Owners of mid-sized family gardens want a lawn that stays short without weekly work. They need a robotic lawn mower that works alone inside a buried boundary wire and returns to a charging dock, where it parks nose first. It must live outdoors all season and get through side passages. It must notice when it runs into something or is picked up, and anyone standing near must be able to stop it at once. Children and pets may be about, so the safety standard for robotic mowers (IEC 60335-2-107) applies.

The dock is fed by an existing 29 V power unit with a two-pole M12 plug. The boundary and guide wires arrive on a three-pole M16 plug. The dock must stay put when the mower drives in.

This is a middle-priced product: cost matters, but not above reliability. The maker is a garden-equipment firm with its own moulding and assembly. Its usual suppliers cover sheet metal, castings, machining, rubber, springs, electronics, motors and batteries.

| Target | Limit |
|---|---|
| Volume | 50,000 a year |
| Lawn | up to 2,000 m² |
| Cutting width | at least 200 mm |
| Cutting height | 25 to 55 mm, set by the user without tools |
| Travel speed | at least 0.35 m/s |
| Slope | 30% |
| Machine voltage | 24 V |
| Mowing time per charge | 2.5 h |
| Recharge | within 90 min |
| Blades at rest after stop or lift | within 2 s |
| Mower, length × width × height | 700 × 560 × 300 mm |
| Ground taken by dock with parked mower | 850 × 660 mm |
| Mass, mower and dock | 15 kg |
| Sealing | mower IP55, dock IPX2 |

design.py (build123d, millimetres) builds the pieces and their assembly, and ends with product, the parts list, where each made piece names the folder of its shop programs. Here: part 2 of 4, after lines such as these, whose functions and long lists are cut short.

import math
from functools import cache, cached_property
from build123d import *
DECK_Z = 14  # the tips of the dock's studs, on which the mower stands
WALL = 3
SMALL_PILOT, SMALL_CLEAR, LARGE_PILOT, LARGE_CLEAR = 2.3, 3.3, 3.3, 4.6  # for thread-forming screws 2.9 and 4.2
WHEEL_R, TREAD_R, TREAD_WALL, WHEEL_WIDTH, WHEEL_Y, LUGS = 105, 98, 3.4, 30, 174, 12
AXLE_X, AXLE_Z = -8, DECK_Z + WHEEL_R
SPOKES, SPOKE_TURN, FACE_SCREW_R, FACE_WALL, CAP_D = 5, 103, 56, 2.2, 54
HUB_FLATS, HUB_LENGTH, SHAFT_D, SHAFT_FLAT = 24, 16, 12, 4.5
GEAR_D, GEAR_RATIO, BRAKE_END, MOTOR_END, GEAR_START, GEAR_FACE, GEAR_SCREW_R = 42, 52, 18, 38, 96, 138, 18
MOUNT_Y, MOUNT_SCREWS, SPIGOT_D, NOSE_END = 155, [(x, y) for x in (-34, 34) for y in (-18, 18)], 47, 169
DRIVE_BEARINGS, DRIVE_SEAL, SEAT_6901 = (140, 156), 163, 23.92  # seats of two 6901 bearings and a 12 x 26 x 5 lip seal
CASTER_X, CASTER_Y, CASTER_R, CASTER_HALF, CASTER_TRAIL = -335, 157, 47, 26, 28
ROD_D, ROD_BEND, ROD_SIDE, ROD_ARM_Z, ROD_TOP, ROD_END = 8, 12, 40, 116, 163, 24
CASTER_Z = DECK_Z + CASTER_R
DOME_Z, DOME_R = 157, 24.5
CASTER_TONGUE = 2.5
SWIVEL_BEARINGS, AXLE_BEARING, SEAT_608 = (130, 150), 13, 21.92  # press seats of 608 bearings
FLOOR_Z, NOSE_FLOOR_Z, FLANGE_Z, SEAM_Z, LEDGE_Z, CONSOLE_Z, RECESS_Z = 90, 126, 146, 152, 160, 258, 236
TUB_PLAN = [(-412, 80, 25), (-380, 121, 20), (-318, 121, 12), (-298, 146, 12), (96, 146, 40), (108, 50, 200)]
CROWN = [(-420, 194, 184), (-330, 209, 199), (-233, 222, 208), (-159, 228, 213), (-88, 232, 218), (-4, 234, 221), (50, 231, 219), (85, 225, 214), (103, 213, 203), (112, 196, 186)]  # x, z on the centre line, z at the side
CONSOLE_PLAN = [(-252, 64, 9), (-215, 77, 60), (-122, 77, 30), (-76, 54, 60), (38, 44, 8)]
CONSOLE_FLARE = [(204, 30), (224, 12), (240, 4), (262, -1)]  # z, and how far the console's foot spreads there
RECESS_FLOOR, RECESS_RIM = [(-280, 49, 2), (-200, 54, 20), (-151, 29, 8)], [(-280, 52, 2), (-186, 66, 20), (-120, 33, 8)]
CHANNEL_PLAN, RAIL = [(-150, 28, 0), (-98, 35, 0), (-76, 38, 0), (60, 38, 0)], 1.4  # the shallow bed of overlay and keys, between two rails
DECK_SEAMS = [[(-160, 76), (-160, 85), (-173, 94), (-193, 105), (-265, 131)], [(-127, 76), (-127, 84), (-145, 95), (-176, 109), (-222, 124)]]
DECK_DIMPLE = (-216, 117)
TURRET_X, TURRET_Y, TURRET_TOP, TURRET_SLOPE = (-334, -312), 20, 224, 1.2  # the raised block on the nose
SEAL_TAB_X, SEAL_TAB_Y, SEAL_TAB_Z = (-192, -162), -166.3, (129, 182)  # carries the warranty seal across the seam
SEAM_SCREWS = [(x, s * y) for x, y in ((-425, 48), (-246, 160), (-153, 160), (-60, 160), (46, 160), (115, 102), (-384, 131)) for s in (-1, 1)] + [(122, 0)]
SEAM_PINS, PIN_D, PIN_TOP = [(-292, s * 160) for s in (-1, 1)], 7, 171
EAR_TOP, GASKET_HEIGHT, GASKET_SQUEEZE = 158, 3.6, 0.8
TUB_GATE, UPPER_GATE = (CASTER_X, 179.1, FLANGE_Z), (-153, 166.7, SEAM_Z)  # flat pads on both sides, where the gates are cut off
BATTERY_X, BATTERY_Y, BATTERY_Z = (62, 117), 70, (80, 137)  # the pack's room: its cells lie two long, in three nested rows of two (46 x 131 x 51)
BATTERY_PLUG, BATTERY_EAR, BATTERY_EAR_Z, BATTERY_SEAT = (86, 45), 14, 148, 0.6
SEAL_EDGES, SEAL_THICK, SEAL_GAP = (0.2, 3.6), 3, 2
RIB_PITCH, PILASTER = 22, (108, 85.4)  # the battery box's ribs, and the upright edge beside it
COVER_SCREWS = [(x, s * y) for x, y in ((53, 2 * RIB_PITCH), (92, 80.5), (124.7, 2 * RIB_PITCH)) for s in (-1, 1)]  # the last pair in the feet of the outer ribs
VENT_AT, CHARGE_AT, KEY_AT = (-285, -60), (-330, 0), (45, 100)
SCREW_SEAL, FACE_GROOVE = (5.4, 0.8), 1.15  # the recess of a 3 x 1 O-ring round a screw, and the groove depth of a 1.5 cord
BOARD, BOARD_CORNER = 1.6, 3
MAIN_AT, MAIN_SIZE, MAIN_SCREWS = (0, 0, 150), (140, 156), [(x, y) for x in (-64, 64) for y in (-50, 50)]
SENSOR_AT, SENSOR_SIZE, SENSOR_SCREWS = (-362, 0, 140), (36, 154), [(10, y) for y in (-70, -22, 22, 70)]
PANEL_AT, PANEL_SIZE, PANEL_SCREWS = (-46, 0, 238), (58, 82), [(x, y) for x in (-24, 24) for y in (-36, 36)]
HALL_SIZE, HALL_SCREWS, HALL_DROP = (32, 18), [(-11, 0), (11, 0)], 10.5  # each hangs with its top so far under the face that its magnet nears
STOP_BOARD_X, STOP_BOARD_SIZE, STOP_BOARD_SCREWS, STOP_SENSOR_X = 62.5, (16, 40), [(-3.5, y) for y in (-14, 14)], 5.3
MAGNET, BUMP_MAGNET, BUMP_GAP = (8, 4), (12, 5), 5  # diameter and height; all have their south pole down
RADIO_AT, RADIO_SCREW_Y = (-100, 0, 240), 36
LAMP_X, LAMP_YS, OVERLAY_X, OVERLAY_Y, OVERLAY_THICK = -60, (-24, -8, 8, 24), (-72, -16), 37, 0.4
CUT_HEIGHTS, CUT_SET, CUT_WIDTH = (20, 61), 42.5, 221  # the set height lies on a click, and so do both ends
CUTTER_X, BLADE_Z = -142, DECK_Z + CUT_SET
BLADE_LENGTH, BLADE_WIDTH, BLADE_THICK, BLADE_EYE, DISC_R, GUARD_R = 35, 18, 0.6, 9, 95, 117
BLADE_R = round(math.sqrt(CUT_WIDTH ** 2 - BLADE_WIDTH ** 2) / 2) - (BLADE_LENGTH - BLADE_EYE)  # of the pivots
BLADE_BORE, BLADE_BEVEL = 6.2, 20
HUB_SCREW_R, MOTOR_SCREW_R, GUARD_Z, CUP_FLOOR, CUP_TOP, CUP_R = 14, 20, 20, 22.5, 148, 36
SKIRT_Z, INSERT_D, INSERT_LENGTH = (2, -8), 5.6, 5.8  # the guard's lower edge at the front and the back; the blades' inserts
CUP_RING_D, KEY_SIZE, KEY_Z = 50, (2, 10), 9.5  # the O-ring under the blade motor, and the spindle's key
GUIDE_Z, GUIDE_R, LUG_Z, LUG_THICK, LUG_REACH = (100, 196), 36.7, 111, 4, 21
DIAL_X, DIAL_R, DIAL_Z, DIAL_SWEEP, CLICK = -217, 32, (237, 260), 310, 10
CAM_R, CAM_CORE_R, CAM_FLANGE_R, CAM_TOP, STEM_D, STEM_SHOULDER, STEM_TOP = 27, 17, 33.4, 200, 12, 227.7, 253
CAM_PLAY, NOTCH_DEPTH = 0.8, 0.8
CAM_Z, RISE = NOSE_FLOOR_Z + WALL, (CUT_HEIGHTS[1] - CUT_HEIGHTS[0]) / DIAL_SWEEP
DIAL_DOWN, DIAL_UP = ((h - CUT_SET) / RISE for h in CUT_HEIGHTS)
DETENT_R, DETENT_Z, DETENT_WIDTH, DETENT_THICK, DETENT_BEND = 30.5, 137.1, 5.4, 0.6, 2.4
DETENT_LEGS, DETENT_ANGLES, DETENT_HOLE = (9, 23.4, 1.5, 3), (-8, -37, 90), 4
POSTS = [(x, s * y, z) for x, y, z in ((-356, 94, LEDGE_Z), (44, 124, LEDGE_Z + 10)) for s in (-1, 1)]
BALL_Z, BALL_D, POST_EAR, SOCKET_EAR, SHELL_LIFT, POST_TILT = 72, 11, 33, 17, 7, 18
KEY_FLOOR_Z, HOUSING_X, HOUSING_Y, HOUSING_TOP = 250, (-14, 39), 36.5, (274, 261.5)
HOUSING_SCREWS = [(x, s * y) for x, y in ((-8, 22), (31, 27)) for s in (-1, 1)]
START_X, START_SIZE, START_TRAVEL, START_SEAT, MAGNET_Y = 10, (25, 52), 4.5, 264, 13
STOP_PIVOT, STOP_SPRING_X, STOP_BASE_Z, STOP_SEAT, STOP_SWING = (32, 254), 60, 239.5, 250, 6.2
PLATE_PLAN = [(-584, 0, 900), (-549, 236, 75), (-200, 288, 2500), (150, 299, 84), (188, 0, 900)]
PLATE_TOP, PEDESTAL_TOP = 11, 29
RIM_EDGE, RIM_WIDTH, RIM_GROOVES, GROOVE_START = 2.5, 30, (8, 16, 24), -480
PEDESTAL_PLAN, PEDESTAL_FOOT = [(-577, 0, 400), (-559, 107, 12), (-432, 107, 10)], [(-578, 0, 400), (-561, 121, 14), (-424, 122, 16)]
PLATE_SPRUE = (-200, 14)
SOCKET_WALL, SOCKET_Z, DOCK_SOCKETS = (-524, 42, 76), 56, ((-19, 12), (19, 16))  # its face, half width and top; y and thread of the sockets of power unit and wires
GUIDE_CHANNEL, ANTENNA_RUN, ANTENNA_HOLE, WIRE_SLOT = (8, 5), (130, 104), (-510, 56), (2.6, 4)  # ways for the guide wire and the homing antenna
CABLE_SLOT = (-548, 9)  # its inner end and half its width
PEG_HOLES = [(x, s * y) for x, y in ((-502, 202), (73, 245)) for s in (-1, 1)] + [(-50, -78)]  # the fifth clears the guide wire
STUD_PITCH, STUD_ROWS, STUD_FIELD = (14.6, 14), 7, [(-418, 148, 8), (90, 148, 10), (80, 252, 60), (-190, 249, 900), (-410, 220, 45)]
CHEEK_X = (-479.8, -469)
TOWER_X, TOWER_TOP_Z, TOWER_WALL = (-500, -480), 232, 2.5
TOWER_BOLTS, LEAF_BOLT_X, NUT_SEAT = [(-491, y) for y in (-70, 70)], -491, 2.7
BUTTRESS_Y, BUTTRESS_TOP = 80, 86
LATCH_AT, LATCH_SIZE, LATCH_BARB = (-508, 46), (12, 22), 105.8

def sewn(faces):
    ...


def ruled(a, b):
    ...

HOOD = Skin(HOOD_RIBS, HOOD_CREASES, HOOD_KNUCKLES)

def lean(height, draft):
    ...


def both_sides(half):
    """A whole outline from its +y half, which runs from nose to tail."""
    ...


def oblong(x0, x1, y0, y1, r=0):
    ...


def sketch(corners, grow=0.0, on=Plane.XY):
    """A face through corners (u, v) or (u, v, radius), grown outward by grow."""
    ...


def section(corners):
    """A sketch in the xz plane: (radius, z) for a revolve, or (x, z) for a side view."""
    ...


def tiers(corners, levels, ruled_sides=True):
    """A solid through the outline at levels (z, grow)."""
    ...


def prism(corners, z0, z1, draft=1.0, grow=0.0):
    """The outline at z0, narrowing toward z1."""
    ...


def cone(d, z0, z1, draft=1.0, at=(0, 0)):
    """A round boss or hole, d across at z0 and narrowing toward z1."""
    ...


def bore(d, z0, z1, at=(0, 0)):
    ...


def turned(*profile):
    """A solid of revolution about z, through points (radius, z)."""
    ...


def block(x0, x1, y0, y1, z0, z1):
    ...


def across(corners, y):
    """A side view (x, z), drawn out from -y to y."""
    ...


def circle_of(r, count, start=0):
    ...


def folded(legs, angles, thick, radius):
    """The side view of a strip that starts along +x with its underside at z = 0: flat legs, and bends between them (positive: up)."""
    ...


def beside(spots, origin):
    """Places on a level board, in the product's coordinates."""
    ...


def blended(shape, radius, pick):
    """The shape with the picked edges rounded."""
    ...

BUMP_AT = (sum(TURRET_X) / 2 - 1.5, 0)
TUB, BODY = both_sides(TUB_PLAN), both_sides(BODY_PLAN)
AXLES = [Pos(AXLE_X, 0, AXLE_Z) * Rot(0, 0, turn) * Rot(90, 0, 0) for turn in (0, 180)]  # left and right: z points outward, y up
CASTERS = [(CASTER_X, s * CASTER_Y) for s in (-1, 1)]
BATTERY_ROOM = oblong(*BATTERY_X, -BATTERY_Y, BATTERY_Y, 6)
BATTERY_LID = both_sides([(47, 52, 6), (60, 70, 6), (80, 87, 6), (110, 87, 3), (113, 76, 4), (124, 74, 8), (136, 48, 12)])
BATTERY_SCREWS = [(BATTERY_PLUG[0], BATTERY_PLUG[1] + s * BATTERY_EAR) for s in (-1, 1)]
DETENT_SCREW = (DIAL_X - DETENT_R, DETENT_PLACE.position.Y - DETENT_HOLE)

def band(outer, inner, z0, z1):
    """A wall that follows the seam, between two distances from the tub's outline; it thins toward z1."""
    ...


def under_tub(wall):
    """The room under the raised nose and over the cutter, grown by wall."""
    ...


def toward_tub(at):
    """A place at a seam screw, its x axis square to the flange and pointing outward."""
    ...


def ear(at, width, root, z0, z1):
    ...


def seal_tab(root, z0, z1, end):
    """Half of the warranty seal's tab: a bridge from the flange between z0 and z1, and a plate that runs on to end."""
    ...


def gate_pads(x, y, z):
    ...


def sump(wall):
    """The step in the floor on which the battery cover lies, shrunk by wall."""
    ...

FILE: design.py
def make_tub():
    x1, (z0, z1) = BATTERY_X[1], BATTERY_Z
    inner_floor, nose_floor = FLOOR_Z + WALL, NOSE_FLOOR_Z + WALL
    main_posts, sensor_posts = beside(MAIN_SCREWS, MAIN_AT), beside(SENSOR_SCREWS, SENSOR_AT)
    with BuildPart() as tub:
        add(tiers(TUB, [(FLOOR_Z, -5), (FLOOR_Z + 3.5, -1.4), (FLANGE_Z, 0)]))
        add(under_tub(0), mode=Mode.SUBTRACT)
        # flange with the gasket's channel
        add(prism(TUB, FLANGE_Z, SEAM_Z, 1, 5))
        add(band(3, -1, SEAM_Z, SEAM_Z - GASKET_HEIGHT), mode=Mode.SUBTRACT)
        for at in SEAM_SCREWS:
            place, gap = toward_tub(at)
            add([ear(at, 9.5, 4, FLANGE_Z, SEAM_Z), cone(9.5, FLANGE_Z, 136, 1, at), place * prism(oblong(-gap - 1.5, 0, -1.4, 1.4), FLANGE_Z, 137)])
        for at in SEAM_PINS:  # they find the upper chassis' ears as it comes down
            add([ear(at, 9.5, 4, FLANGE_Z, SEAM_Z), Pos(*at) * turned((0, SEAM_Z), (PIN_D / 2, SEAM_Z), (PIN_D / 2 - 0.1, EAR_TOP + 1), (1.6, PIN_TOP, 1), (0, PIN_TOP))])
            add(cone(3.4, FLANGE_Z, EAR_TOP + 4, 2, at), mode=Mode.SUBTRACT)
        add(seal_tab(4, FLANGE_Z, SEAM_Z, SEAL_TAB_Z[0]))
        # ribbed battery box at the tail
        add(Plane.YZ * prism([(-BATTERY_Y - 3.6, z0 + 1), (BATTERY_Y + 3.6, z0 + 1), (BATTERY_Y + 3.6, z1 + 4, 8), (-BATTERY_Y - 3.6, z1 + 4, 8)], 96, x1 + 3.4, 1.5))
        add([prism(BATTERY_LID, z0 + WALL, z0, 1, -0.2), sump(0), ear(SEAM_SCREWS[-1], 9.5, -1, FLANGE_Z + 1, z1 + 1)])
        slope = across([(x1, z0), (135, z0), (135, z0 + 8), (x1 + 6, z1 + 2.4), (x1, z1 + 2.4)], BATTERY_Y)
        add([(Plane.YZ * prism(oblong(y - 1.3, y + 1.3, z0 + 1, z1 + 3), x1 + 2, 134)).intersect(slope).solid() for y in range(-2 * RIB_PITCH, 2 * RIB_PITCH + 1, RIB_PITCH)])
        add([Plane.YZ * prism([(y - 3.7, z0 + 1), (y + 3.7, z0 + 1), (y + 3.7, z0 + 13, 3), (y - 3.7, z0 + 13, 3)], x1 + 2, x + 3.9) for x, y in COVER_SCREWS[-2:]])
        add([Plane.YZ * prism(oblong(s * PILASTER[1] - 1.3, s * PILASTER[1] + 1.3, z0 + 1, FLANGE_Z + 1), 99, PILASTER[0]) for s in (-1, 1)])
        # collars and screw bosses of the drive units
        with Locations(*AXLES):
            add([cone(56, 143, MOUNT_Y, 1)] + [cone(9.8, 143, MOUNT_Y, 1, at) for at in MOUNT_SCREWS])
        # caster housings on their outriggers
        for x, y in CASTERS:
            s = math.copysign(1, y)
            add([cone(2 * DOME_R - 5.3, FLANGE_Z, DOME_Z + 6, 1, (x, y)).cut(cone(2 * DOME_R - 10.6, DOME_Z + 6, FLANGE_Z + WALL, 1, (x, y))), cone(29, FLANGE_Z, DOME_Z, 1, (x, y))])
            add(Pos(x, y) * turned((0, 125), (13.8, 125), (14.1, 129), (14.3, 135), (14.5, FLANGE_Z), (0, FLANGE_Z)))
            add(prism(oblong(x - 14, x + 14, s * 122, s * 140), FLANGE_Z, FLANGE_Z + 1.8))
            add([prism(oblong(x + u - 1.4, x + u + 1.4, s * 119, s * 152), FLANGE_Z, NOSE_FLOOR_Z + 4) for u in (-11, 11)])
            add([bore(SEAT_608, 125, SWIVEL_BEARINGS[0] + 7, (x, y)), bore(SEAT_608, SWIVEL_BEARINGS[1], DOME_Z, (x, y)), cone(20.4, SWIVEL_BEARINGS[1], SWIVEL_BEARINGS[0] + 7, 1, (x, y))], mode=Mode.SUBTRACT)
        add(gate_pads(*TUB_GATE))
        room = tiers(TUB, [(inner_floor, -6.3), (inner_floor + 2, -4.4), (SEAM_Z, -2.85)]).fuse(sump(WALL))
        add(room.cut(under_tub(WALL), prism(BATTERY_ROOM, z0, z1 + WALL, 0.7, 3.1), *[cone(9.5, z0, FLOOR_Z + 3.5, 1, at) for at in COVER_SCREWS[:-2]]), mode=Mode.SUBTRACT)
        add(prism(oblong(107, 116.2, -2.3, 2.3), z1, FLANGE_Z), mode=Mode.SUBTRACT)
        # guide tube of the motor cup, seat of the bellows, pilot of the cam and the detent's post
        with Locations((CUTTER_X, 0)):
            add([cone(79.6, NOSE_FLOOR_Z, GUIDE_Z[0], 0.7), cone(80.6, nose_floor, GUIDE_Z[1], 0.6), cone(93.2, NOSE_FLOOR_Z, NOSE_FLOOR_Z - 7).cut(cone(88, NOSE_FLOOR_Z - 7, NOSE_FLOOR_Z))])
            add(cone(2 * (GUIDE_R + lean(GUIDE_Z[1] - GUIDE_Z[0], 0.55)), GUIDE_Z[1], GUIDE_Z[0], 0.55), mode=Mode.SUBTRACT)
            add(prism(oblong(-43, -30, -LUG_THICK / 2 - 0.9, LUG_THICK / 2 + 0.9), GUIDE_Z[1], DECK_Z + CUT_HEIGHTS[0] + LUG_Z - 3, 0.55), mode=Mode.SUBTRACT)
        add(cone(2 * CAM_R - 5.4, nose_floor, nose_floor + 6, 1, (DIAL_X, 0)).cut(cone(2 * CAM_R - 9.6, nose_floor + 6, nose_floor, 1, (DIAL_X, 0))))
        add([cone(7, nose_floor, DETENT_Z, 1, DETENT_SCREW)] + [Pos(*DETENT_SCREW) * prism(oblong(s * 2.75, s * 4.5, -4, 4), nose_floor, DETENT_Z + 1) for s in (-1, 1)])
        add([cone(6.6, z1 + WALL, BATTERY_EAR_Z, 1, at) for at in BATTERY_SCREWS])
        # floor ribs and the posts of the boards
        add([prism(oblong(-238, 60, y - 1.1, y + 1.1), inner_floor, inner_floor + 4) for y in (-122, -78, 78, 122)]
            + [prism(oblong(x - 1.1, x + 1.1, s * 60.3, s * 143), inner_floor, inner_floor + 22) for x in (-215, -170, -125) for s in (-1, 1)]
            + [prism(oblong(x - 1.1, x + 1.1, -143, 143), inner_floor, inner_floor + 18) for x in (AXLE_X - 34, AXLE_X + 34)])
        add([cone(15, inner_floor, MAIN_AT[2], 3.7, at) for at in main_posts[:2]] + [cone(7.4, z1 + WALL, MAIN_AT[2], 1, at) for at in main_posts[2:]]
            + [cone(7.4, nose_floor, SENSOR_AT[2], 1, at) for at in sensor_posts])
        add([cone(10.4, FLOOR_Z, MAIN_AT[2] - 12, 3.7, at) for at in main_posts[:2]] + [prism(BATTERY_ROOM, z0, z1, 0.7)], mode=Mode.SUBTRACT)
        with Locations(*AXLES):
            add([bore(SPIGOT_D + 0.4, 140, MOUNT_Y), bore(SPIGOT_D + 5.4, MOUNT_Y - 1.5, MOUNT_Y)] + [bore(LARGE_PILOT, 144, MOUNT_Y, at) for at in MOUNT_SCREWS], mode=Mode.SUBTRACT)
        add([bore(LARGE_PILOT, 141, SEAM_Z, at) for at in SEAM_SCREWS] + [bore(LARGE_PILOT, z0, z0 + 10.5, at) for at in COVER_SCREWS]
            + [bore(SMALL_PILOT, MAIN_AT[2] - 9.5, MAIN_AT[2], at) for at in main_posts] + [bore(SMALL_PILOT, SENSOR_AT[2] - 9.5, SENSOR_AT[2], at) for at in sensor_posts]
            + [bore(SMALL_PILOT, DETENT_Z - 7, DETENT_Z, DETENT_SCREW), bore(16.4, FLOOR_Z, inner_floor, KEY_AT), bore(12.4, z1, z1 + WALL, BATTERY_PLUG)]
            + [bore(12.4, NOSE_FLOOR_Z, nose_floor, at) for at in (VENT_AT, CHARGE_AT)] + [bore(SMALL_PILOT, BATTERY_EAR_Z - 8.5, BATTERY_EAR_Z, at) for at in BATTERY_SCREWS], mode=Mode.SUBTRACT)
    return tub.part


def make_seam_gasket():
    """A barrel section, which the upper chassis' tongue squeezes by 22 %."""
    heights = (SEAM_Z - GASKET_HEIGHT, SEAM_Z - GASKET_HEIGHT / 2, SEAM_Z)
    with BuildPart() as gasket:
        add(tiers(TUB, list(zip(heights, (2.4, 2.7, 2.4)))))
        add(tiers(TUB, list(zip(heights, (-0.4, -0.7, -0.4)))), mode=Mode.SUBTRACT)
    return gasket.part


def crown(wall):
    """All that lies under the deck's crown."""
    wires = []
    for x, middle, side in CROWN:
        x -= wall * max(x - 50, 0) / 70
        low = middle - wall - (middle - side) * (170 / 138) ** 2
        arch = Edge.make_bezier((x, -170, low), (x, 0, 2 * (middle - wall) - low), (x, 170, low))
        wires.append(Wire([arch, *Wire.make_polygon([(x, 170, low), (x, 170, 140), (x, -170, 140), (x, -170, low)], close=False).edges()]))
    return Solid.make_loft(wires)


def console(wall):
    """The raised console with the dial's recess and the keys' pocket, shrunk by wall."""
    wires, top = [], CONSOLE_Z - wall if wall else CONSOLE_Z + RAIL
    for z, spread in CONSOLE_FLARE:
        half = [(x - spread * (0.9 if x > 0 else -0.5 if x < -250 else 0), y, r) for x, y, r in CONSOLE_PLAN]
        wires.append(sketch(both_sides(half), spread - wall * (1 + max(spread, 0) / 50), Plane.XY.offset(z)).outer_wire())
    body = Solid.make_loft(wires).intersect(across([(-300, 190), (60, 190), (60, top), (-150, top, 600), (-300, 243 - wall)], 130)).solid()
    recess = Solid.make_loft([sketch(both_sides(plan), wall * 0.8, Plane.XY.offset(z - wall)).outer_wire() for plan, z in ((RECESS_FLOOR, RECESS_Z), (RECESS_RIM, CONSOLE_Z + 2))], True)
    pocket = prism(oblong(HOUSING_X[0] + 2, 60, -32.5, 32.5, 3), CONSOLE_Z + 2, KEY_FLOOR_Z - wall, 1, wall)
    if not wall:
        body = blended(body, 3.5, lambda e: e.bounding_box().min.Z > 245 and abs((e % 0.5).Y) < 0.99).cut(prism(both_sides(CHANNEL_PLAN), CONSOLE_Z, top + 1, -40))
    return body.cut(recess, pocket)


def turret(wall):
    """The raised block on the nose, which houses the collision sensor; shrunk by wall."""
    (x0, x1), top = TURRET_X, TURRET_TOP - wall
    front = x0 + wall * (math.hypot(1, TURRET_SLOPE) - TURRET_SLOPE)
    slope = across([(front - 34 * TURRET_SLOPE, top - 34), (x1 + 2, top - 34), (x1 + 2, top), (front, top, 3)], TURRET_Y + 1)
    return prism(oblong(x0 - 50, x1, -TURRET_Y, TURRET_Y, 4), top - 30, top + 1, 1.5, 0.75 - wall).intersect(slope).solid()


def groove(line, width=1):
    """An upright strip along a line of points (x, y)."""
    points = [Vector(*p) for p in line]
    out = [(points[min(k + 1, len(points) - 1)] - points[max(k - 1, 0)]).normalized().cross(Vector(0, 0, width / 2)) for k in range(len(points))]
    rim = [p + o for p, o in zip(points, out)] + [p - o for p, o in zip(points, out)][::-1]
    return Solid.extrude(sketch([(p.X, p.Y) for p in rim], on=Plane.XY.offset(200)), (0, 0, 70))


def upper_body(wall):
    deck = prism(BODY, LEDGE_Z - WALL - bool(wall), 240, 1.5, -wall).intersect(crown(wall)).solid()
    if not wall:
        deck = blended(deck, 4.5, lambda e: e.bounding_box().min.Z > LEDGE_Z)
    return deck.fuse(console(wall), turret(wall), prism(oblong(50, 75, -25, 25, 6), 220, STOP_BASE_Z - wall, 4, -wall))


# The Hall boards of the four posts, the start key and the collision sensor, and the stop key's board
HALL_PLACES = [Pos(x, y, z - HALL_DROP - BOARD) * Rot(0, 0, turn) for x, y, z, turn in
               [(*post, 180 * (post[1] < 0)) for post in POSTS] + [(START_X, MAGNET_Y, KEY_FLOOR_Z, 0), (*BUMP_AT, TURRET_TOP, 90)]]
SEAL_TAB_NOTCH = oblong(SEAL_TAB_X[0] - 0.4, SEAL_TAB_X[1] + 0.4, SEAL_TAB_Y - 5, -TUB_PLAN[3][1] - 4)
STOP_PLACE = Pos(STOP_BOARD_X, 0, STOP_BASE_Z - HALL_DROP - BOARD)
SENSOR_SEATS = [(place * Pos(*at)).position for place, screws in [(place, HALL_SCREWS) for place in HALL_PLACES] + [(STOP_PLACE, STOP_BOARD_SCREWS)] for at in screws]


def make_upper_chassis():
    under, outer, ears = LEDGE_Z - WALL, upper_body(0), SEAM_SCREWS + SEAM_PINS
    with BuildPart() as upper:
        add(outer)
        for s in (-1, 1):
            add([groove([(x, s * y) for x, y in seam]).cut(Pos(0, -s * 0.4, -0.4) * outer) for seam in DECK_SEAMS]
                + [bore(5, 200, 230, (DECK_DIMPLE[0], s * DECK_DIMPLE[1])).cut(Pos(0, 0, -0.8) * outer)], mode=Mode.SUBTRACT)
        floor = both_sides([(CONSOLE_PLAN[0][0], *RECESS_FLOOR[0][1:]), *RECESS_FLOOR[1:]])
        add(prism(floor, RECESS_Z - 0.4, RECESS_Z, -1, -2.5).cut(prism(floor, RECESS_Z - 0.4, RECESS_Z, 1, -3.5)), mode=Mode.SUBTRACT)
        bulge = Plane.YZ * prism([(-36, under), (36, under), (33, 204, 18), (-33, 204, 18)], 101, 104.4, 20)
        add(bulge.intersect(across([(101, under), (104.4, under), (103.2, 206), (101, 206)], 40)).solid())
        # flange with its skirt, the tongue that presses the gasket, and the screws' ears
        add(prism(TUB, FLANGE_Z + 2.2, LEDGE_Z, 1, 7.6).cut(prism(TUB, FLANGE_Z + 2.2, under, 1, 5.4)))
        add([ear(at, 13, 5.6, FLANGE_Z + 2.2, EAR_TOP) for at in ears] + seal_tab(5.6, SEAM_Z, EAR_TOP, SEAL_TAB_Z[1]))
        add([toward_tub(at)[0] * prism(oblong(-toward_tub(at)[1] + 4, 8, -5.1, 5.1), FLANGE_Z, SEAM_Z) for at in ears] + [prism(SEAL_TAB_NOTCH, FLANGE_Z, SEAM_Z)], mode=Mode.SUBTRACT)
        add([band(2, 0, under, SEAM_Z - GASKET_SQUEEZE), *gate_pads(*UPPER_GATE)])
        add(upper_body(WALL), mode=Mode.SUBTRACT)
        # seats of the four posts
        for x, y, z in POSTS:
            feet = [(x + s * POST_EAR, y) for s in (-1, 1)]
            if z > LEDGE_Z:
                add([cone(54, LEDGE_Z, z, 1, (x, y)).cut(cone(49, z, LEDGE_Z, 1, (x, y))), cone(44, LEDGE_Z, z, 1, (x, y))] + [cone(8, LEDGE_Z, z, 1, at) for at in feet])
                add(cone(38.6, under, z - WALL, 1, (x, y)), mode=Mode.SUBTRACT)
            else:
                add([cone(7, under, z - 11, 1, at) for at in feet])
            add([bore(SMALL_PILOT, z - 9.8, z, at) for at in feet], mode=Mode.SUBTRACT)
        for x, y, z in SENSOR_SEATS:
            add(cone(6.6, z + BOARD + HALL_DROP - WALL, z + BOARD, 1, (x, y)))
            add(bore(SMALL_PILOT, z + BOARD, z + BOARD + HALL_DROP - 2.2, (x, y)), mode=Mode.SUBTRACT)
        # the dial's bearing with its O-ring seat, and the scale
        with Locations((DIAL_X, 0)):
            add(cone(21, RECESS_Z - WALL, STEM_SHOULDER + CAM_PLAY))
            add([bore(STEM_D + 0.4, STEM_SHOULDER, RECESS_Z), bore(STEM_D + 3.4, STEM_SHOULDER, STEM_SHOULDER + CAM_PLAY + 2.7)], mode=Mode.SUBTRACT)
            add([Rot(0, 0, 180 - DIAL_DOWN - DIAL_SWEEP * k / 8) * block(DIAL_R + 3, DIAL_R + 9, -0.6, 0.6, RECESS_Z - 0.4, RECESS_Z + 1) for k in range(9)], mode=Mode.SUBTRACT)
        # seats of the keys and their springs, bosses of the panel board and the radio
        add([cone(5, KEY_FLOOR_Z, KEY_FLOOR_Z + 3, 3, (START_X, 0)), cone(5, STOP_BASE_Z, STOP_BASE_Z + 2, 3, (STOP_SPRING_X, 0)), block(25, 27.5, -10, 10, KEY_FLOOR_Z, STOP_PIVOT[1] - 1.5)]
            + [block(STOP_PIVOT[0] - 1.5, STOP_PIVOT[0] + 1.5, s * 15, s * 21, KEY_FLOOR_Z, STOP_PIVOT[1] - 2.05) for s in (-1, 1)])
        for (x, y), z in [(at, PANEL_AT[2] + BOARD) for at in beside(PANEL_SCREWS, PANEL_AT)] + [((RADIO_AT[0], s * RADIO_SCREW_Y), RADIO_AT[2]) for s in (-1, 1)]:
            add(cone(7, CONSOLE_Z - WALL / 2, z, 1, (x, y)))
            add(cone(SMALL_PILOT + 0.1, z, z + 13, 0.6, (x, y)), mode=Mode.SUBTRACT)
        add([bore(LARGE_CLEAR, SEAM_Z, EAR_TOP, at) for at in SEAM_SCREWS] + [bore(PIN_D + 0.4, SEAM_Z, EAR_TOP, at) for at in SEAM_PINS]
            + [bore(d, KEY_FLOOR_Z - depth, KEY_FLOOR_Z, at) for at in HOUSING_SCREWS for d, depth in ((SMALL_CLEAR, WALL), SCREW_SEAL)]
            + [bore(6, CONSOLE_Z - WALL, CONSOLE_Z, (LAMP_X, y)) for y in LAMP_YS], mode=Mode.SUBTRACT)
    return upper.part


def make_battery_cover():
    top = BATTERY_Z[0] - SEAL_GAP
    with BuildPart() as cover:
        add(prism(BATTERY_LID, top, top - WALL))
        add([cone(8, top, BATTERY_Z[0], 1, at) for at in COVER_SCREWS] + [prism(oblong(x - 1, x + 1, -60, 60), top, BATTERY_Z[0] + BATTERY_SEAT) for x in (BATTERY_X[0] + 10, BATTERY_X[1] - 10)])
        add([bore(LARGE_CLEAR, top - WALL, BATTERY_Z[0], at) for at in COVER_SCREWS], mode=Mode.SUBTRACT)
    return cover.part


def make_battery_seal():
    with BuildPart() as seal:
        extrude(sketch(BATTERY_ROOM, SEAL_EDGES[1]), SEAL_THICK)
        extrude(sketch(BATTERY_ROOM, SEAL_EDGES[0]), SEAL_THICK, mode=Mode.SUBTRACT)
    return seal.part


OVERLAY_PLAN = oblong(*OVERLAY_X, -OVERLAY_Y, OVERLAY_Y, 2)


def make_overlay():
    with BuildPart() as overlay:
        extrude(sketch(OVERLAY_PLAN), OVERLAY_THICK)
    return overlay.part


# ---------------------------------------------------------------- keys

def wedge(lift):
    """All that lies under the sloping top of the key housing, raised by lift."""
    (x0, x1), (z0, z1) = HOUSING_X, HOUSING_TOP
    return across([(x0 - 5, 240), (x1, 240), (x1, z1 + lift), (x0 - 5, z0 + lift + (z0 - z1) * 10 / (x1 - x0 - 5))], 50)


START_PLAN = oblong(START_X - START_SIZE[0] / 2, START_X + START_SIZE[0] / 2, -START_SIZE[1] / 2, START_SIZE[1] / 2, 4)
START_FLANGE = CONSOLE_Z + 2


def make_key_housing():
    plan, (x, z) = oblong(*HOUSING_X, -HOUSING_Y, HOUSING_Y, 4), STOP_PIVOT
    with BuildPart() as housing:
        add(blended(prism(plan, CONSOLE_Z, 280, 9).intersect(wedge(0)).solid(), 1.6, lambda e: e.bounding_box().min.Z > CONSOLE_Z + 1))
        add(prism(plan, CONSOLE_Z, 280, 9, -2).intersect(wedge(-2)).solid(), mode=Mode.SUBTRACT)
        # the start key's sleeve, screw bosses with their webs, and the stop key's bearings
        fittings = [prism(START_PLAN, 280, START_FLANGE, 1, 2.4)] + [cone(6.8, 280, KEY_FLOOR_Z, 0.6, at) for at in HOUSING_SCREWS]
        fittings += [prism(oblong(-13, -3, v - 3.5, v + 3.5), 280, START_FLANGE, 0.6) for u, v in HOUSING_SCREWS if u < 0] + [prism(oblong(x - 5, x + 5, s * 16, s * 19.5), 280, z - 2, 0.6) for s in (-1, 1)]
        core = prism(plan, KEY_FLOOR_Z, 280, 9, 0.8).intersect(wedge(-1)).solid()
        add([shape.intersect(core).solid() for shape in fittings])
        add([prism(START_PLAN, START_FLANGE, 280, 1, 0.3)] + [cone(SMALL_PILOT + 0.1, KEY_FLOOR_Z, KEY_FLOOR_Z + (10 if u > 0 else 19), 0.6, (u, v)) for u, v in HOUSING_SCREWS], mode=Mode.SUBTRACT)
        add(across([(x - 2.25, z - 3), (x + 2.25, z - 3), (x + 2.1, z + 2.1, 2), (x - 2.1, z + 2.1, 2)], 21), mode=Mode.SUBTRACT)
    return housing.part


def key_fittings(roof, spring_x, seat, magnet_x, magnet_z, sides, cored_to=None):
    """Inside a key: the spring's seat and pip, and a cup for each magnet."""
    (d, height), spots = MAGNET, [(magnet_x, s * MAGNET_Y) for s in sides]
    cups = [cone(d + 3.4, 280, magnet_z, 0.6, at).cut(cone(d + 0.1, magnet_z, magnet_z + height + 0.2, 0.6, at), cone(d - 1.4, magnet_z, cored_to or magnet_z + 1, 1, at)) for at in spots]
    post = cone(8.4, 280, seat, 0.6, (spring_x, 0)).fuse(cone(5, seat, seat - 2, 3, (spring_x, 0))).cut(cone(2.6, seat - 2, seat + 1.5, 1, (spring_x, 0)))
    return [shape.intersect(roof).solid() for shape in (*cups, post)]


def make_start_key():
    with BuildPart() as key:
        add(blended(prism(START_PLAN, START_FLANGE - 1.5, 285, 1.2).intersect(wedge(3.5)).solid(), 1.6, lambda e: e.bounding_box().min.Z > START_FLANGE))
        add(prism(oblong(START_X - 8, START_X + 8, -START_SIZE[1] / 2 - 2.4, START_SIZE[1] / 2 + 2.4, 1), START_FLANGE - 1.5, START_FLANGE))
        add(prism(START_PLAN, START_FLANGE - 1.5, 285, 1.2, -2).intersect(wedge(1.5)).solid(), mode=Mode.SUBTRACT)
        add(key_fittings(wedge(2.5), START_X, START_SEAT + 3, START_X, KEY_FLOOR_Z + START_TRAVEL, [1], START_SEAT + 5.5))
    return key.part


STOP_PLAN, STOP_MAGNET = oblong(41.4, 80, -35, 35, 6), (68.5, STOP_BASE_Z + 4.5)
STOP_UNDERSIDE = [(56, 234), (63, 243), (90, 243)]


def stop_roof(drop):
    return across([(30, 220), (90, 220), (90, 244 - drop), (46, 261.5 - drop, 5), (30, 252 - drop)], 50)


def make_stop_key():
    x, z = STOP_PIVOT
    with BuildPart() as key:
        add(blended(prism(STOP_PLAN, 234, 265, 5).intersect(stop_roof(0)).solid(), 2.8, lambda e: e.bounding_box().min.Z > 240 and abs((e % 0.5).Y) < 0.999 or 240 < e.center().Z < 250))
        add([prism(STOP_PLAN, 233, 265, 5, -2.1).intersect(stop_roof(2.4)).solid(), across([(56, 230), *STOP_UNDERSIDE, (90, 230)], 50), prism(oblong(35, 50, -27, 27), 233, z - 1.5)], mode=Mode.SUBTRACT)
        add(block(x - 7, 45, -14, 14, z - 1.5, z + 1.5))
        with Locations((x, 0, z)):
            Cylinder(2, 42, rotation=(90, 0, 0))
        add(key_fittings(stop_roof(1.2), STOP_SPRING_X, STOP_SEAT + 1, *STOP_MAGNET, [-1, 1]))
    return key.part


# ---------------------------------------------------------------- drive wheels

def sector(r0, half0, r1, half1, r):
    """A window or pocket along +x, with a rounded outer end."""
    return [(r0, -half0, r / 2), (r1 - half1 ** 2 / r1 / 2, -half1, r), (r1 + half1 ** 2 / r1 / 4, 0, r1 / 2), (r1 - half1 ** 2 / r1 / 2, half1, r), (r0, half0, r / 2)]


FACE_SCREWS = circle_of(FACE_SCREW_R, SPOKES, SPOKE_TURN + 180 / SPOKES)
WEB_Z = WHEEL_WIDTH / 2

def make_drive_wheel():
    inside, hub = TREAD_R - TREAD_WALL, [(x, y) for x, y in circle_of((HUB_FLATS + 0.2) / math.sqrt(3), 6)]
    lug = [(TREAD_R - 2, -3.4), (WHEEL_R - 0.03, -2), (WHEEL_R - 0.03, 2), (TREAD_R - 2, 3.4)]
    with BuildPart() as wheel:
        revolve(section([(SHAFT_D / 2 + 0.2, WEB_Z), (inside - 0.2, WEB_Z), (inside, WHEEL_WIDTH), (TREAD_R - 0.4, WHEEL_WIDTH), (TREAD_R, WEB_Z), (TREAD_R - 0.4, 0), (inside + 0.6, 0), (inside + 0.3, WEB_Z - WALL), (SHAFT_D / 2 + 0.2, WEB_Z - WALL)]), Axis.Z)
        with PolarLocations(0, LUGS):
            add(prism(lug, WEB_Z, WHEEL_WIDTH - 1))
        with PolarLocations(0, LUGS, 180 / LUGS):
            add(prism(lug, WEB_Z, 1))
        # ribs and the hub's socket on the inner side
        add(prism(hub, WEB_Z - WALL, -1, 1, 3.2))
        with PolarLocations(0, 2 * SPOKES, SPOKE_TURN + 90 / SPOKES):
            add(prism(oblong(13, inside + 1.5, -1.1, 1.1), WEB_Z - WALL, 2))
        add([prism(hub, -1, WEB_Z - WALL, 0.55, 0.12)] + [bore(SMALL_CLEAR, 0, WEB_Z, at) for at in FACE_SCREWS], mode=Mode.SUBTRACT)
    return wheel.part


def make_wheel_face():
    top, rim, floor = WHEEL_WIDTH, TREAD_R - TREAD_WALL - 0.7, WHEEL_WIDTH - 6.5
    window = sector(35, 7.5, 83, 17, 6)
    pocket = lambda wall: Solid.make_loft([sketch(plan, wall * 0.7, Plane.XY.offset(z - wall)).outer_wire() for plan, z in ((sector(36, 8.5, 84, 28, 4), top), (sector(41, 6.5, 70, 18, 4), floor))], True)
    with BuildPart() as face:
        revolve(section([(CAP_D / 2 + 1.8, top), (rim - 0.1, top, 1.5), (rim, top - 7), (rim - 2, top - 7), (rim - 2.2, top - FACE_WALL), (CAP_D / 2 + 3.8, top - FACE_WALL),
                         (CAP_D / 2 + 3.7, top - 4.2), (CAP_D / 2, top - 4.2), (CAP_D / 2, top - 2), (CAP_D / 2 + 1.8, top - 2)]), Axis.Z)
        with PolarLocations(0, SPOKES, SPOKE_TURN + 180 / SPOKES):
            add(pocket(FACE_WALL))
            add(pocket(0), mode=Mode.SUBTRACT)
        with PolarLocations(0, SPOKES, SPOKE_TURN):
            add(prism(window, top - FACE_WALL, top - 5, 1, 1.8))
            add(prism(window, top, top - 5, 2), mode=Mode.SUBTRACT)
        add([cone(7, floor - FACE_WALL, WEB_Z, 1, at).cut(bore(SMALL_PILOT, WEB_Z, floor - FACE_WALL, at)) for at in FACE_SCREWS])
        add([bore(SMALL_PILOT, WEB_Z, floor - 1.3, at) for at in FACE_SCREWS], mode=Mode.SUBTRACT)
    return face.part


def make_hub_cap():
    top, r = WHEEL_WIDTH, CAP_D / 2
    with BuildPart() as cap:
        revolve(section([(0, top), (r + 1.4, top), (r + 1.5, top - 2), (r - 0.1, top - 2), (r - 0.1, top - 4.25), (r + 0.4, top - 4.25), (r + 0.4, top - 4.7), (r - 0.5, top - 8), (r - 1.4, top - 8), (r - 1.6, top - 2), (0, top - 2)]), Axis.Z)
        add(block(r + 0.4, r + 2, -2.5, 2.5, top - 2, top), mode=Mode.SUBTRACT)  # for a screwdriver's blade
    return cap.part


def flatted(d, flat, z0, z1, draft=0):
    """A shaft or bore with one flat, which faces +x."""
    return cone(d, z0, z1, draft).cut(block(flat, d, -d, d, z0, z1))


def hub_bore(z0, z1):
    return flatted(SHAFT_D + 0.08, SHAFT_FLAT + 0.05, z0, z1)


def make_wheel_hub():
    with BuildPart() as hub:
        with BuildSketch():
            RegularPolygon(HUB_FLATS / 2, 6, major_radius=False)
        extrude(amount=HUB_LENGTH)
        add(hub_bore(0, HUB_LENGTH), mode=Mode.SUBTRACT)
    return hub.part


GEAR_SCREWS = circle_of(GEAR_SCREW_R, 4, 45)


def make_motor_plate():
    """Carries the gearmotor and the wheel's bearings; its spigot enters the tub."""
    r, face, seat = SPIGOT_D / 2, MOUNT_Y + WALL, DRIVE_BEARINGS
    with BuildPart() as plate:
        add(prism(oblong(-41, 41, -27.5, 27.5, 7), MOUNT_Y, face))
        add(cone(SPIGOT_D - 4.4, face, MOUNT_Y, 0.7), mode=Mode.SUBTRACT)
        revolve(section([(12.15, GEAR_FACE), (r - 0.7, GEAR_FACE), (r - 0.15, GEAR_FACE + 1), (r, MOUNT_Y + 0.5), (r - 2.24, MOUNT_Y + 0.5), (r - 2.5, GEAR_FACE + WALL), (15.15, GEAR_FACE + WALL), (14.8, NOSE_END),
                         (13.4, NOSE_END), (13.02, DRIVE_SEAL + 5), (12.95, DRIVE_SEAL), (12.3, DRIVE_SEAL), (SEAT_6901 / 2, seat[1] + 6), (SEAT_6901 / 2, seat[1]), (10.8, seat[1]), (10.65, seat[0] + 6),
                         (SEAT_6901 / 2, seat[0] + 6), (SEAT_6901 / 2, seat[0])]), Axis.Z)
        add([bore(d, GEAR_FACE, GEAR_FACE + depth, at) for at in GEAR_SCREWS for d, depth in ((SMALL_CLEAR, WALL), SCREW_SEAL)] + [bore(LARGE_CLEAR, MOUNT_Y, face, at) for at in MOUNT_SCREWS], mode=Mode.SUBTRACT)
    return plate.part


# ---------------------------------------------------------------- casters

ROD_CORNERS = [(0, 0, ROD_TOP), (0, 0, ROD_ARM_Z), (CASTER_TRAIL, -ROD_SIDE, ROD_ARM_Z), (CASTER_TRAIL, -ROD_SIDE, CASTER_Z), (CASTER_TRAIL, ROD_END, CASTER_Z)]


def make_caster_rod():
    with BuildPart() as rod:
        with BuildLine():
            FilletPolyline(*ROD_CORNERS, radius=ROD_BEND)
        with BuildSketch(Plane.XY.offset(ROD_TOP)):
            Circle(ROD_D / 2)
        sweep()
    return rod.part


def make_caster_half():
    """Two of these, welded rim to rim, make a wheel; the seam lies at z = 0."""
    r, w, seat = CASTER_R, CASTER_HALF, AXLE_BEARING
    with BuildPart() as half:
        revolve(section([(r, 0), (r - 0.6, w / 2, 60), (r - 3.5, w, 7), (17, w), (16.8, w - 1.2), (11.4, w - 1.2), (11.2, seat + 7.5), (11.01, seat + 6.5), (SEAT_608 / 2, seat + 3), (SEAT_608 / 2, seat), (9.5, seat), (9.3, 0), (12, 0), (12.2, seat - 2.5), (13.6, seat - 2), (13.9, w - 3.6),
                         (r - 5.9, w - 2.6, 4.5), (r - 3.2, w / 2, 57), (r - 2.6, 0)]), Axis.Z)
        # three ribs end in tongues, which centre the other half
        rib = across([(r - 6.5, -CASTER_TONGUE), (r - 3.2, -CASTER_TONGUE), (r - 2.75, 0), (r - 2, 0), (r - 2.8, w / 2), (r - 5.5, w - 4), (r - 9, w - 1.8)], 2)
        with PolarLocations(0, 3, 30, 180):
            add(rib.intersect(prism(oblong(0, r, -1.2, 1.2), w, -CASTER_TONGUE, 0.7)).solid())
    return half.part


def make_caster_dome():
    """A soft cap, 3 % under its boss's size."""
    r = DOME_R
    with BuildPart() as dome:
        revolve(section([(r, 0), (r - 0.6, 34, r - 3), (0, 34), (0, 31.6), (r - 3.9, 31.6, r - 6), (r - 3.6, 6), (r - 3.5, 0)]), Axis.Z)
    return dome.part


# ---------------------------------------------------------------- cutter and height setting

BLADE_PIVOTS, HUB_SCREWS, MOTOR_SCREWS = circle_of(BLADE_R, 3), circle_of(HUB_SCREW_R, 3, 60), circle_of(MOTOR_SCREW_R, 4, 45)
DISC_LOW, DISC_HIGH, DISC_WALL = 1, 5, 2.5
HUB_Z, HUB_SPIGOT_R = DISC_HIGH + DISC_WALL, 7
BLADE_PLAN = oblong(-BLADE_EYE, BLADE_LENGTH - BLADE_EYE, -BLADE_WIDTH / 2, BLADE_WIDTH / 2, 0.6)


def make_blade():
    with BuildPart() as blade:
        extrude(sketch(BLADE_PLAN), BLADE_THICK)
        add(bore(BLADE_BORE, 0, BLADE_THICK), mode=Mode.SUBTRACT)
        for s in (-1, 1):  # both long edges are ground
            edge = [(s * BLADE_WIDTH / 2, 0), (s * (BLADE_WIDTH / 2 - 3), lean(3, BLADE_BEVEL)), (s * BLADE_WIDTH / 2, 2)]
            extrude(sketch(edge, on=Plane.YZ), BLADE_LENGTH, both=True, mode=Mode.SUBTRACT)
    return blade.part


def make_cutting_disc():
    low, high, wall = DISC_LOW, DISC_HIGH, DISC_WALL
    with BuildPart() as disc:
        revolve(section([(HUB_SPIGOT_R + 0.1, high), (45, high, 20), (68, low, 20), (DISC_R, low), (DISC_R - 0.1, low + 5), (DISC_R - 2, low + 5), (DISC_R - 2.1, low + wall), (68, low + wall, 20), (45, high + wall, 20), (HUB_SPIGOT_R + 0.1, high + wall)]), Axis.Z)
        add([cone(12, low, low + INSERT_LENGTH, 1, at) for at in BLADE_PIVOTS])
        add([bore(INSERT_D, low, low + INSERT_LENGTH, at) for at in BLADE_PIVOTS] + [bore(4.4, high, high + wall, at) for at in HUB_SCREWS], mode=Mode.SUBTRACT)
    return disc.part


HUB_PROFILE = [(HUB_SPIGOT_R, DISC_HIGH), (HUB_SPIGOT_R, HUB_Z), (19, HUB_Z), (19, HUB_Z + 6), (9, HUB_Z + 6), (9, GUARD_Z + 1.5)]  # radius, z
HUB_BORE, HUB_LEAD, KEYWAY_TO = 8, 0.4, 5  # keyway to DIN 6885


def make_disc_hub():
    with BuildPart() as hub:
        revolve(section([(HUB_BORE / 2, DISC_HIGH), *HUB_PROFILE, (HUB_BORE / 2 + HUB_LEAD, HUB_PROFILE[-1][1]), (HUB_BORE / 2, HUB_PROFILE[-1][1] - HUB_LEAD)]), Axis.Z)
        add([bore(4, HUB_Z, HUB_Z + 6, at) for at in HUB_SCREWS] + [block(0, KEYWAY_TO, -KEY_SIZE[0] / 2, KEY_SIZE[0] / 2, DISC_HIGH, HUB_PROFILE[-1][1])], mode=Mode.SUBTRACT)
    return hub.part


def under_guard():
    """All that lies under the skirt's edge, which falls from the front to the back."""
    (front, back), r = SKIRT_Z, GUARD_R - 5
    return across([(-200, -60), (-200, front), (-r, front), (r, back), (200, back), (200, -60)], 200)


def make_cutter_guard():
    """Its skirt passes below the blades at the sides and the back, and lets the grass in at the front. The motor's screws draw it against the cup, with the bellows' flange between them."""
    z, r, bed, low = GUARD_Z, GUARD_R, CUP_FLOOR - FACE_GROOVE, SKIRT_Z[1]
    with BuildPart() as guard:
        revolve(section([(10, z), (25, z), (26.2, z - FACE_GROOVE), (47.9, z - FACE_GROOVE), (54.5, 10.5), (r - 3.9, 10.5), (r - 2.7, 9.3), (r - 2.35, low), (r + 0.2, low), (r - 0.2, 10.4), (r - 2.8, 13), (55.8, 13),
                         (49.2, bed), (27.6, bed), (27.4, CUP_FLOOR), (10, CUP_FLOOR)]), Axis.Z)
        add([under_guard()] + [bore(4.4, z, CUP_FLOOR, at) for at in MOTOR_SCREWS], mode=Mode.SUBTRACT)
    return guard.part


def make_motor_cup():
    """82 mm of it stay in the guide tube at the lowest cut; tube, lug and cam run in silicone grease."""
    r, spread, tip = CUP_R, lean(CUP_TOP - CUP_FLOOR, 0.55), DIAL_X + LUG_REACH - CUTTER_X
    with BuildPart() as cup:
        revolve(section([(8.1, CUP_FLOOR), (r - 0.8, CUP_FLOOR), (r, CUP_FLOOR + 0.8), (r + spread, CUP_TOP), (r + spread - 2.5, CUP_TOP), (r - 2.5, CUP_FLOOR + WALL), (8.1, CUP_FLOOR + WALL)]), Axis.Z)
        # the lug rides on the cam, and keys the cup in the guide tube's slot
        lug = [(-LUG_THICK / 2, LUG_Z - LUG_THICK / 2, LUG_THICK / 2 - 0.05), (LUG_THICK / 2, LUG_Z - LUG_THICK / 2, LUG_THICK / 2 - 0.05), (LUG_THICK / 2 + 0.38, CUP_TOP), (-LUG_THICK / 2 - 0.38, CUP_TOP)]
        add(Solid.extrude(sketch(lug, on=Plane.YZ.offset(tip - 1)), (-tip - r + 1.5, 0, 0)).intersect(across([(tip, LUG_Z - 3), (-r + 2, LUG_Z - 3), (-r + 2, CUP_TOP), (tip - 0.4, CUP_TOP)], 5)).solid())
        add([bore(4.4, CUP_FLOOR, CUP_FLOOR + WALL, at) for at in MOTOR_SCREWS] + [turned(*oblong(CUP_RING_D / 2 - 0.1, CUP_RING_D / 2 + 2, CUP_FLOOR + WALL - FACE_GROOVE, CUP_FLOOR + WALL))], mode=Mode.SUBTRACT)
    return cup.part


FOLDS, FOLD_R, FOLD_WALL, FOLD_TIP = 4, (42.4, 57), 0.9, 2.6


def folds(low, high, side):
    """The outer (side 1) or inner (-1) face of the bellows' folds, as (radius, z, corner radius); the wall is even, and the tips are round."""
    (root, crest), pitch, half, r = FOLD_R, (high - low) / FOLDS, side * FOLD_WALL / 2, FOLD_TIP / 2 - 0.1
    turns = [(crest, 1, low + pitch * k / 2) if k % 2 else (root, -1, low + pitch * k / 2) for k in range(1, 2 * FOLDS)]
    return [(at + half, z + s * (FOLD_TIP / 2 + way * half), r + way * half) for at, way, z in turns for s in (-1, 1)]


def make_cutter_bellows():
    """Its folds are deep and thin, so that the cutter's 8 N of weight draws it out to the lowest cut with force to spare."""
    low, high = BLADE_Z + CUP_FLOOR, NOSE_FLOOR_Z
    start, end = low + 3.5, high - 8
    flange = [(44.5, low), (33.5, low), (33.2, low + 0.35), (31.8, low + 0.35), (31.5, low), (30.5, low), (30.5, low - FACE_GROOVE), (45.7, low - FACE_GROOVE)]  # its bead is squeezed under the cup
    with BuildPart() as bellows:
        revolve(section([*flange, (45.7, start + 1.1), *folds(start, end, 1), (47.1, end - 1.1), (47.1, end), (48.4, end + 1), (48.4, high), (45.9, high), (45.9, end - 1.9),
                         *folds(start, end, -1)[::-1], (44.5, start + 1.9)]), Axis.Z)
    return bellows.part


def spiral(sections):
    """A closed solid round z through sections, each a list of (radius, angle, z); the last joins the first."""
    at = lambda r, a, z: Vector(r * math.cos(math.radians(a)), r * math.sin(math.radians(a)), z)
    faces = []
    for one, other in zip(sections, sections[1:] + [[(r, a + 360, z) for r, a, z in sections[0]]]):
        curves = []
        for (r0, a0, z0), (r1, a1, z1) in zip(one, other):
            k = 4 / 3 * math.tan(math.radians(a1 - a0) / 4)
            curves.append([at(r0, a0, z0), at(r0, a0, z0) + at(k * r0, a0 + 90, (z1 - z0) / 3), at(r1, a1, z1) - at(k * r1, a1 + 90, (z1 - z0) / 3), at(r1, a1, z1)])
        faces += [ruled(a, b) for a, b in zip(curves, curves[1:] + curves[:1])]
    return sewn(faces)


def ramp(wall):
    """The cam's helical ledge, which lies under the lug at angle 0 and ends in a stop tooth, shrunk by wall."""
    level = BLADE_Z + LUG_Z - LUG_THICK / 2 * math.hypot(1, math.degrees(RISE) / LUG_REACH)
    margin, inset = math.degrees(math.asin((LUG_THICK / 2 + 0.1) / LUG_REACH)), wall * 2.8
    start, end = DIAL_DOWN - margin - inset, DIAL_UP + margin + inset
    stations = [(a, level + RISE * (a - inset)) for a in (start + (end - start) * k / 8 for k in range(9))]
    tooth = stations[-1][1] + 7
    stations += [(end + 0.8, tooth), (start + 356.5, tooth)]
    return spiral([[(10, a, CAM_Z - wall), (CAM_R - wall + lean(wall, 0.8), a, CAM_Z - wall), (CAM_R - wall - lean(z - wall - CAM_Z, 0.8), a, z - wall), (10, a, z - wall)] for a, z in stations])


def make_height_cam():
    r, stem, nose = CAM_CORE_R, STEM_D / 2, DETENT_BEND + DETENT_THICK + 0.05
    with BuildPart() as cam:
        add(ramp(0))
        revolve(section([(0, CAM_Z), (CAM_FLANGE_R, CAM_Z), (CAM_FLANGE_R, CAM_Z + WALL), (r + 1, CAM_Z + WALL), (r, CAM_TOP), (9.3, CAM_TOP + 5), (9, STEM_SHOULDER), (stem + 1.3, STEM_SHOULDER), (stem + 1.2, STEM_SHOULDER + 0.5),
                         (stem, STEM_SHOULDER + 0.5), (stem, STEM_SHOULDER + 5), (stem - 0.2, STEM_TOP - 0.5), (stem - 0.7, STEM_TOP), (0, STEM_TOP)]), Axis.Z)
        add(across([(stem - 1.5, STEM_TOP + 1), (stem - 1.35, STEM_TOP - 11), (stem + 1, STEM_TOP - 11), (stem + 1, STEM_TOP + 1)], stem), mode=Mode.SUBTRACT)
        add(ramp(2.5), mode=Mode.SUBTRACT)
        revolve(section([(0, CAM_Z), (r - 1.5, CAM_Z), (r - 2.5, CAM_TOP - 1.5), (6.8, CAM_TOP + 3.5), (6.5, STEM_SHOULDER - 2.5), (3.2, STEM_SHOULDER - 2.5), (2.6, STEM_TOP - 2.5), (0, STEM_TOP - 2.5)]), Axis.Z, mode=Mode.SUBTRACT)
        with PolarLocations(DETENT_R + 1, 360 // CLICK):
            add(Pos(0, 0, CAM_Z + WALL - NOTCH_DEPTH + nose) * Rot(0, 90, 0) * bore(2 * nose, -4.2, 3.7), mode=Mode.SUBTRACT)
    return cam.part


def make_detent_leaf():
    with BuildPart() as leaf:
        extrude(folded(DETENT_LEGS, DETENT_ANGLES, DETENT_THICK, DETENT_BEND), DETENT_WIDTH / 2, both=True)
        add(bore(SMALL_CLEAR, 0, DETENT_THICK, (DETENT_HOLE, 0)), mode=Mode.SUBTRACT)
    return leaf.part


KNURL_Z, KNURL_ROWS, KNURL_TEETH = (DIAL_Z[0], DIAL_Z[0] + 18), 6, 48


def make_dial():
    (low, top), r, pitch = DIAL_Z, DIAL_R, (KNURL_Z[1] - KNURL_Z[0]) / KNURL_ROWS
    rows = [p for k in range(KNURL_ROWS) for p in ((r - 0.8, low + pitch * k), (r, low + pitch * (k + 0.35)), (r, low + pitch * (k + 0.65)))]
    with BuildPart() as dial:
        revolve(section([*rows, (r - 0.8, KNURL_Z[1]), (r - 1.4, top, 4.5), (24.5, top), (24, top - 0.5), (23.5, top), (0, top), (0, top - 2.5), (r - 4.1, top - 2.5, 3), (r - 3.4, low)]), Axis.Z)
        with PolarLocations(0, KNURL_TEETH):
            add(Solid.extrude(sketch([(r - 0.75, 0), (r + 0.3, -1.5), (r + 0.3, 1.5)], on=Plane.XY.offset(low)), (0, 0, KNURL_Z[1] - low)), mode=Mode.SUBTRACT)
        add(prism(oblong(-23.8, -7, -3, 3, 2.8), top + 1, top - 0.6, 15), mode=Mode.SUBTRACT)  # pointer
        add(cone(STEM_D + 4.8, top - 2, STEM_TOP - 11))
        add([flatted(STEM_D - 0.27, STEM_D / 2 - 1.4, STEM_TOP - 11, STEM_TOP, 0.55), cone(8, STEM_TOP, top - 2.5)], mode=Mode.SUBTRACT)
        add(prism(oblong(-0.8, 0.8, -10, 10), STEM_TOP - 11, STEM_TOP - 1), mode=Mode.SUBTRACT)  # a spring ring closes the slit hub on the stem
    return dial.part


# ---------------------------------------------------------------- dock

def studs():
    """The +y lane in staggered rows; one stud lies under each of the mower's wheels."""
    (dx, dy), field = STUD_PITCH, sketch(STUD_FIELD, -6)
    grid = [(AXLE_X + (k + 0.5 * (row % 2 == 0)) * dx, CASTER_Y + row * dy) for row in range(STUD_ROWS) for k in range(-30, 8)]
    return [at for at in grid if field.is_inside(at)]


def pedestal(wall):
    levels = [(PEDESTAL_FOOT, 2 - wall, 0), (PEDESTAL_FOOT, PLATE_TOP + 1 - wall, -0.2), (PEDESTAL_PLAN, 19 - wall * 0.6, 0.2), (PEDESTAL_PLAN, PEDESTAL_TOP - wall, 0)]
    return Solid.make_loft([sketch(both_sides(plan), grow - wall, Plane.XY.offset(z)).outer_wire() for plan, z, grow in levels], True)


def cheek(wall):
    """Carries the hood's shoulder on behind the seam, on the +y side; shrunk by wall."""
    shoulder = across([(80, 20), (110, 20), (110, 63 - wall * 1.8), (97.5 - wall * 0.53, 82 - wall), (80, 82 - wall)], 600).rotate(Axis.Z, 90)
    return prism(oblong(*CHEEK_X, 88, 106.6), PEDESTAL_TOP - wall - 1, 90, 0.7, -wall).intersect(shoulder).solid()


def make_dock_plate():
    plan, under, (slot_end, slot) = both_sides(PLATE_PLAN), PLATE_TOP - WALL, CABLE_SLOT
    notches = [(LATCH_AT[0] - 2, s * 111) for s in (-1, 1)]
    with BuildPart() as plate:
        add(tiers(plan, [(0, 0), (RIM_EDGE, -0.1), (PLATE_TOP, -RIM_WIDTH)]))
        for inset in RIM_GROOVES:
            floor = RIM_EDGE + (PLATE_TOP - RIM_EDGE) * inset / RIM_WIDTH - 0.6
            add(prism(plan, floor, PLATE_TOP, -1, -inset).cut(prism(plan, floor, PLATE_TOP, 1, -inset - 1.2), block(-600, GROOVE_START, -300, 300, 0, 20)), mode=Mode.SUBTRACT)
        side = cheek(0).fuse(prism(oblong(CHEEK_X[1] - 1, -442, 103.4, 106.2), PEDESTAL_TOP, 39))
        # the tower stands between the cheeks and two buttresses
        x = TOWER_X[0] - 0.15
        slope = across([(x - 45, PEDESTAL_TOP), (x, PEDESTAL_TOP), (x, BUTTRESS_TOP), (x - 6, BUTTRESS_TOP)], 100)
        buttress = prism(oblong(x - 50, x, BUTTRESS_Y - 1.8, BUTTRESS_Y + 1.8), PEDESTAL_TOP, BUTTRESS_TOP, 0.6).intersect(slope).solid()
        add([pedestal(0)] + [shape for half in (side, buttress) for shape in (half, half.mirror(Plane.XZ))])
        # under the hood, the sockets face the back from a wall of their own
        face, half, top = SOCKET_WALL
        webs = [prism(oblong(face + 1, face + 20, s * half - 1.5, s * half + 1.5), PEDESTAL_TOP, top - 1, 0.6) for s in (-1, 1)]
        slope = across([(face, PEDESTAL_TOP), (face + 20, PEDESTAL_TOP), (face + 4, top), (face, top)], 100)
        add([prism(oblong(face - 0.3, face + WALL + 0.3, -half - 1.6, half + 1.6), PEDESTAL_TOP, top, 0.6)] + [web.intersect(slope).solid() for web in webs])
        add([Plane.YZ * bore(d + 0.4, face - 1, face + WALL + 1, (y, SOCKET_Z)) for y, d in DOCK_SOCKETS], mode=Mode.SUBTRACT)
        room = tiers(plan, [(0, -6), (under, -RIM_WIDTH - 2)]).fuse(pedestal(WALL), cheek(2.8), cheek(2.8).mirror(Plane.XZ))
        # ribs, and sleeves for the ground screws
        ribs = [prism(oblong(x - 1.1, x + 1.1, -300, 300), under + 0.5, 0) for x in range(-400, 150, 100)] + [prism(oblong(-415, 190, y - 1.1, y + 1.1), under + 0.5, 0) for y in (-199, -157, -50, 50, 157, 199)]
        pads = [cone(28, under + 1, 0, 20, at) for at in PEG_HOLES] + [cone(26, PEDESTAL_TOP, 10, 1, at) for at in notches] + [cone(5.2, under + 0.5, 0, 1, PLATE_SPRUE)]
        add(room.cut(*ribs, *pads), mode=Mode.SUBTRACT)
        # notches in the ribs lead the guide wire along the centre line and grip the antenna's loop
        (width, depth), (end, side), (grip, deep) = GUIDE_CHANNEL, ANTENNA_RUN, WIRE_SLOT
        add([prism(oblong(-405, 190, -width / 2, width / 2), 0, depth), prism(oblong(end - grip / 2, end + grip / 2, -side, side), 0, deep)]
            + [prism(oblong(-405, end, s * side - grip / 2, s * side + grip / 2), 0, deep) for s in (-1, 1)], mode=Mode.SUBTRACT)
        add([cone(22, PLATE_TOP, 4, 30, at) for at in PEG_HOLES] + [bore(12, 0, 4, at) for at in PEG_HOLES] + [cone(20, PEDESTAL_TOP, 13, 1, at) for at in notches], mode=Mode.SUBTRACT)
        add([prism(oblong(-590, slot_end, -slot, slot, 4), 0, PEDESTAL_TOP)] + [bore(d, 20, PEDESTAL_TOP, at) for d, spots in ((4.4, TOWER_BOLTS), (12, [ANTENNA_HOLE])) for at in spots], mode=Mode.SUBTRACT)
        lane = prism(STUD_FIELD, PLATE_TOP, PLATE_TOP + 0.4).fuse(*[cone(4.6, PLATE_TOP + 0.4, DECK_Z, 25, at) for at in studs()])
        add([lane, lane.mirror(Plane.XZ)], clean=False)
    return plate.part


LATCH_PLAN = oblong(LATCH_AT[0] - LATCH_SIZE[0] / 2, LATCH_AT[0] + LATCH_SIZE[0] / 2, LATCH_AT[1] - LATCH_SIZE[1] / 2, LATCH_AT[1] + LATCH_SIZE[1] / 2, LATCH_SIZE[0] / 2 - 0.3)


def hood_windows():
    left = Plane.XZ * prism(LATCH_PLAN, 112, 101, 1, 0.2)
    return [left, left.mirror(Plane.XZ)]


def make_dock_hood():
    with BuildPart() as hood:
        add(HOOD.solid(set(HOOD.cells), TOWER_WALL), clean=False)
        add(hood_windows(), mode=Mode.SUBTRACT, clean=False)
    return hood.part
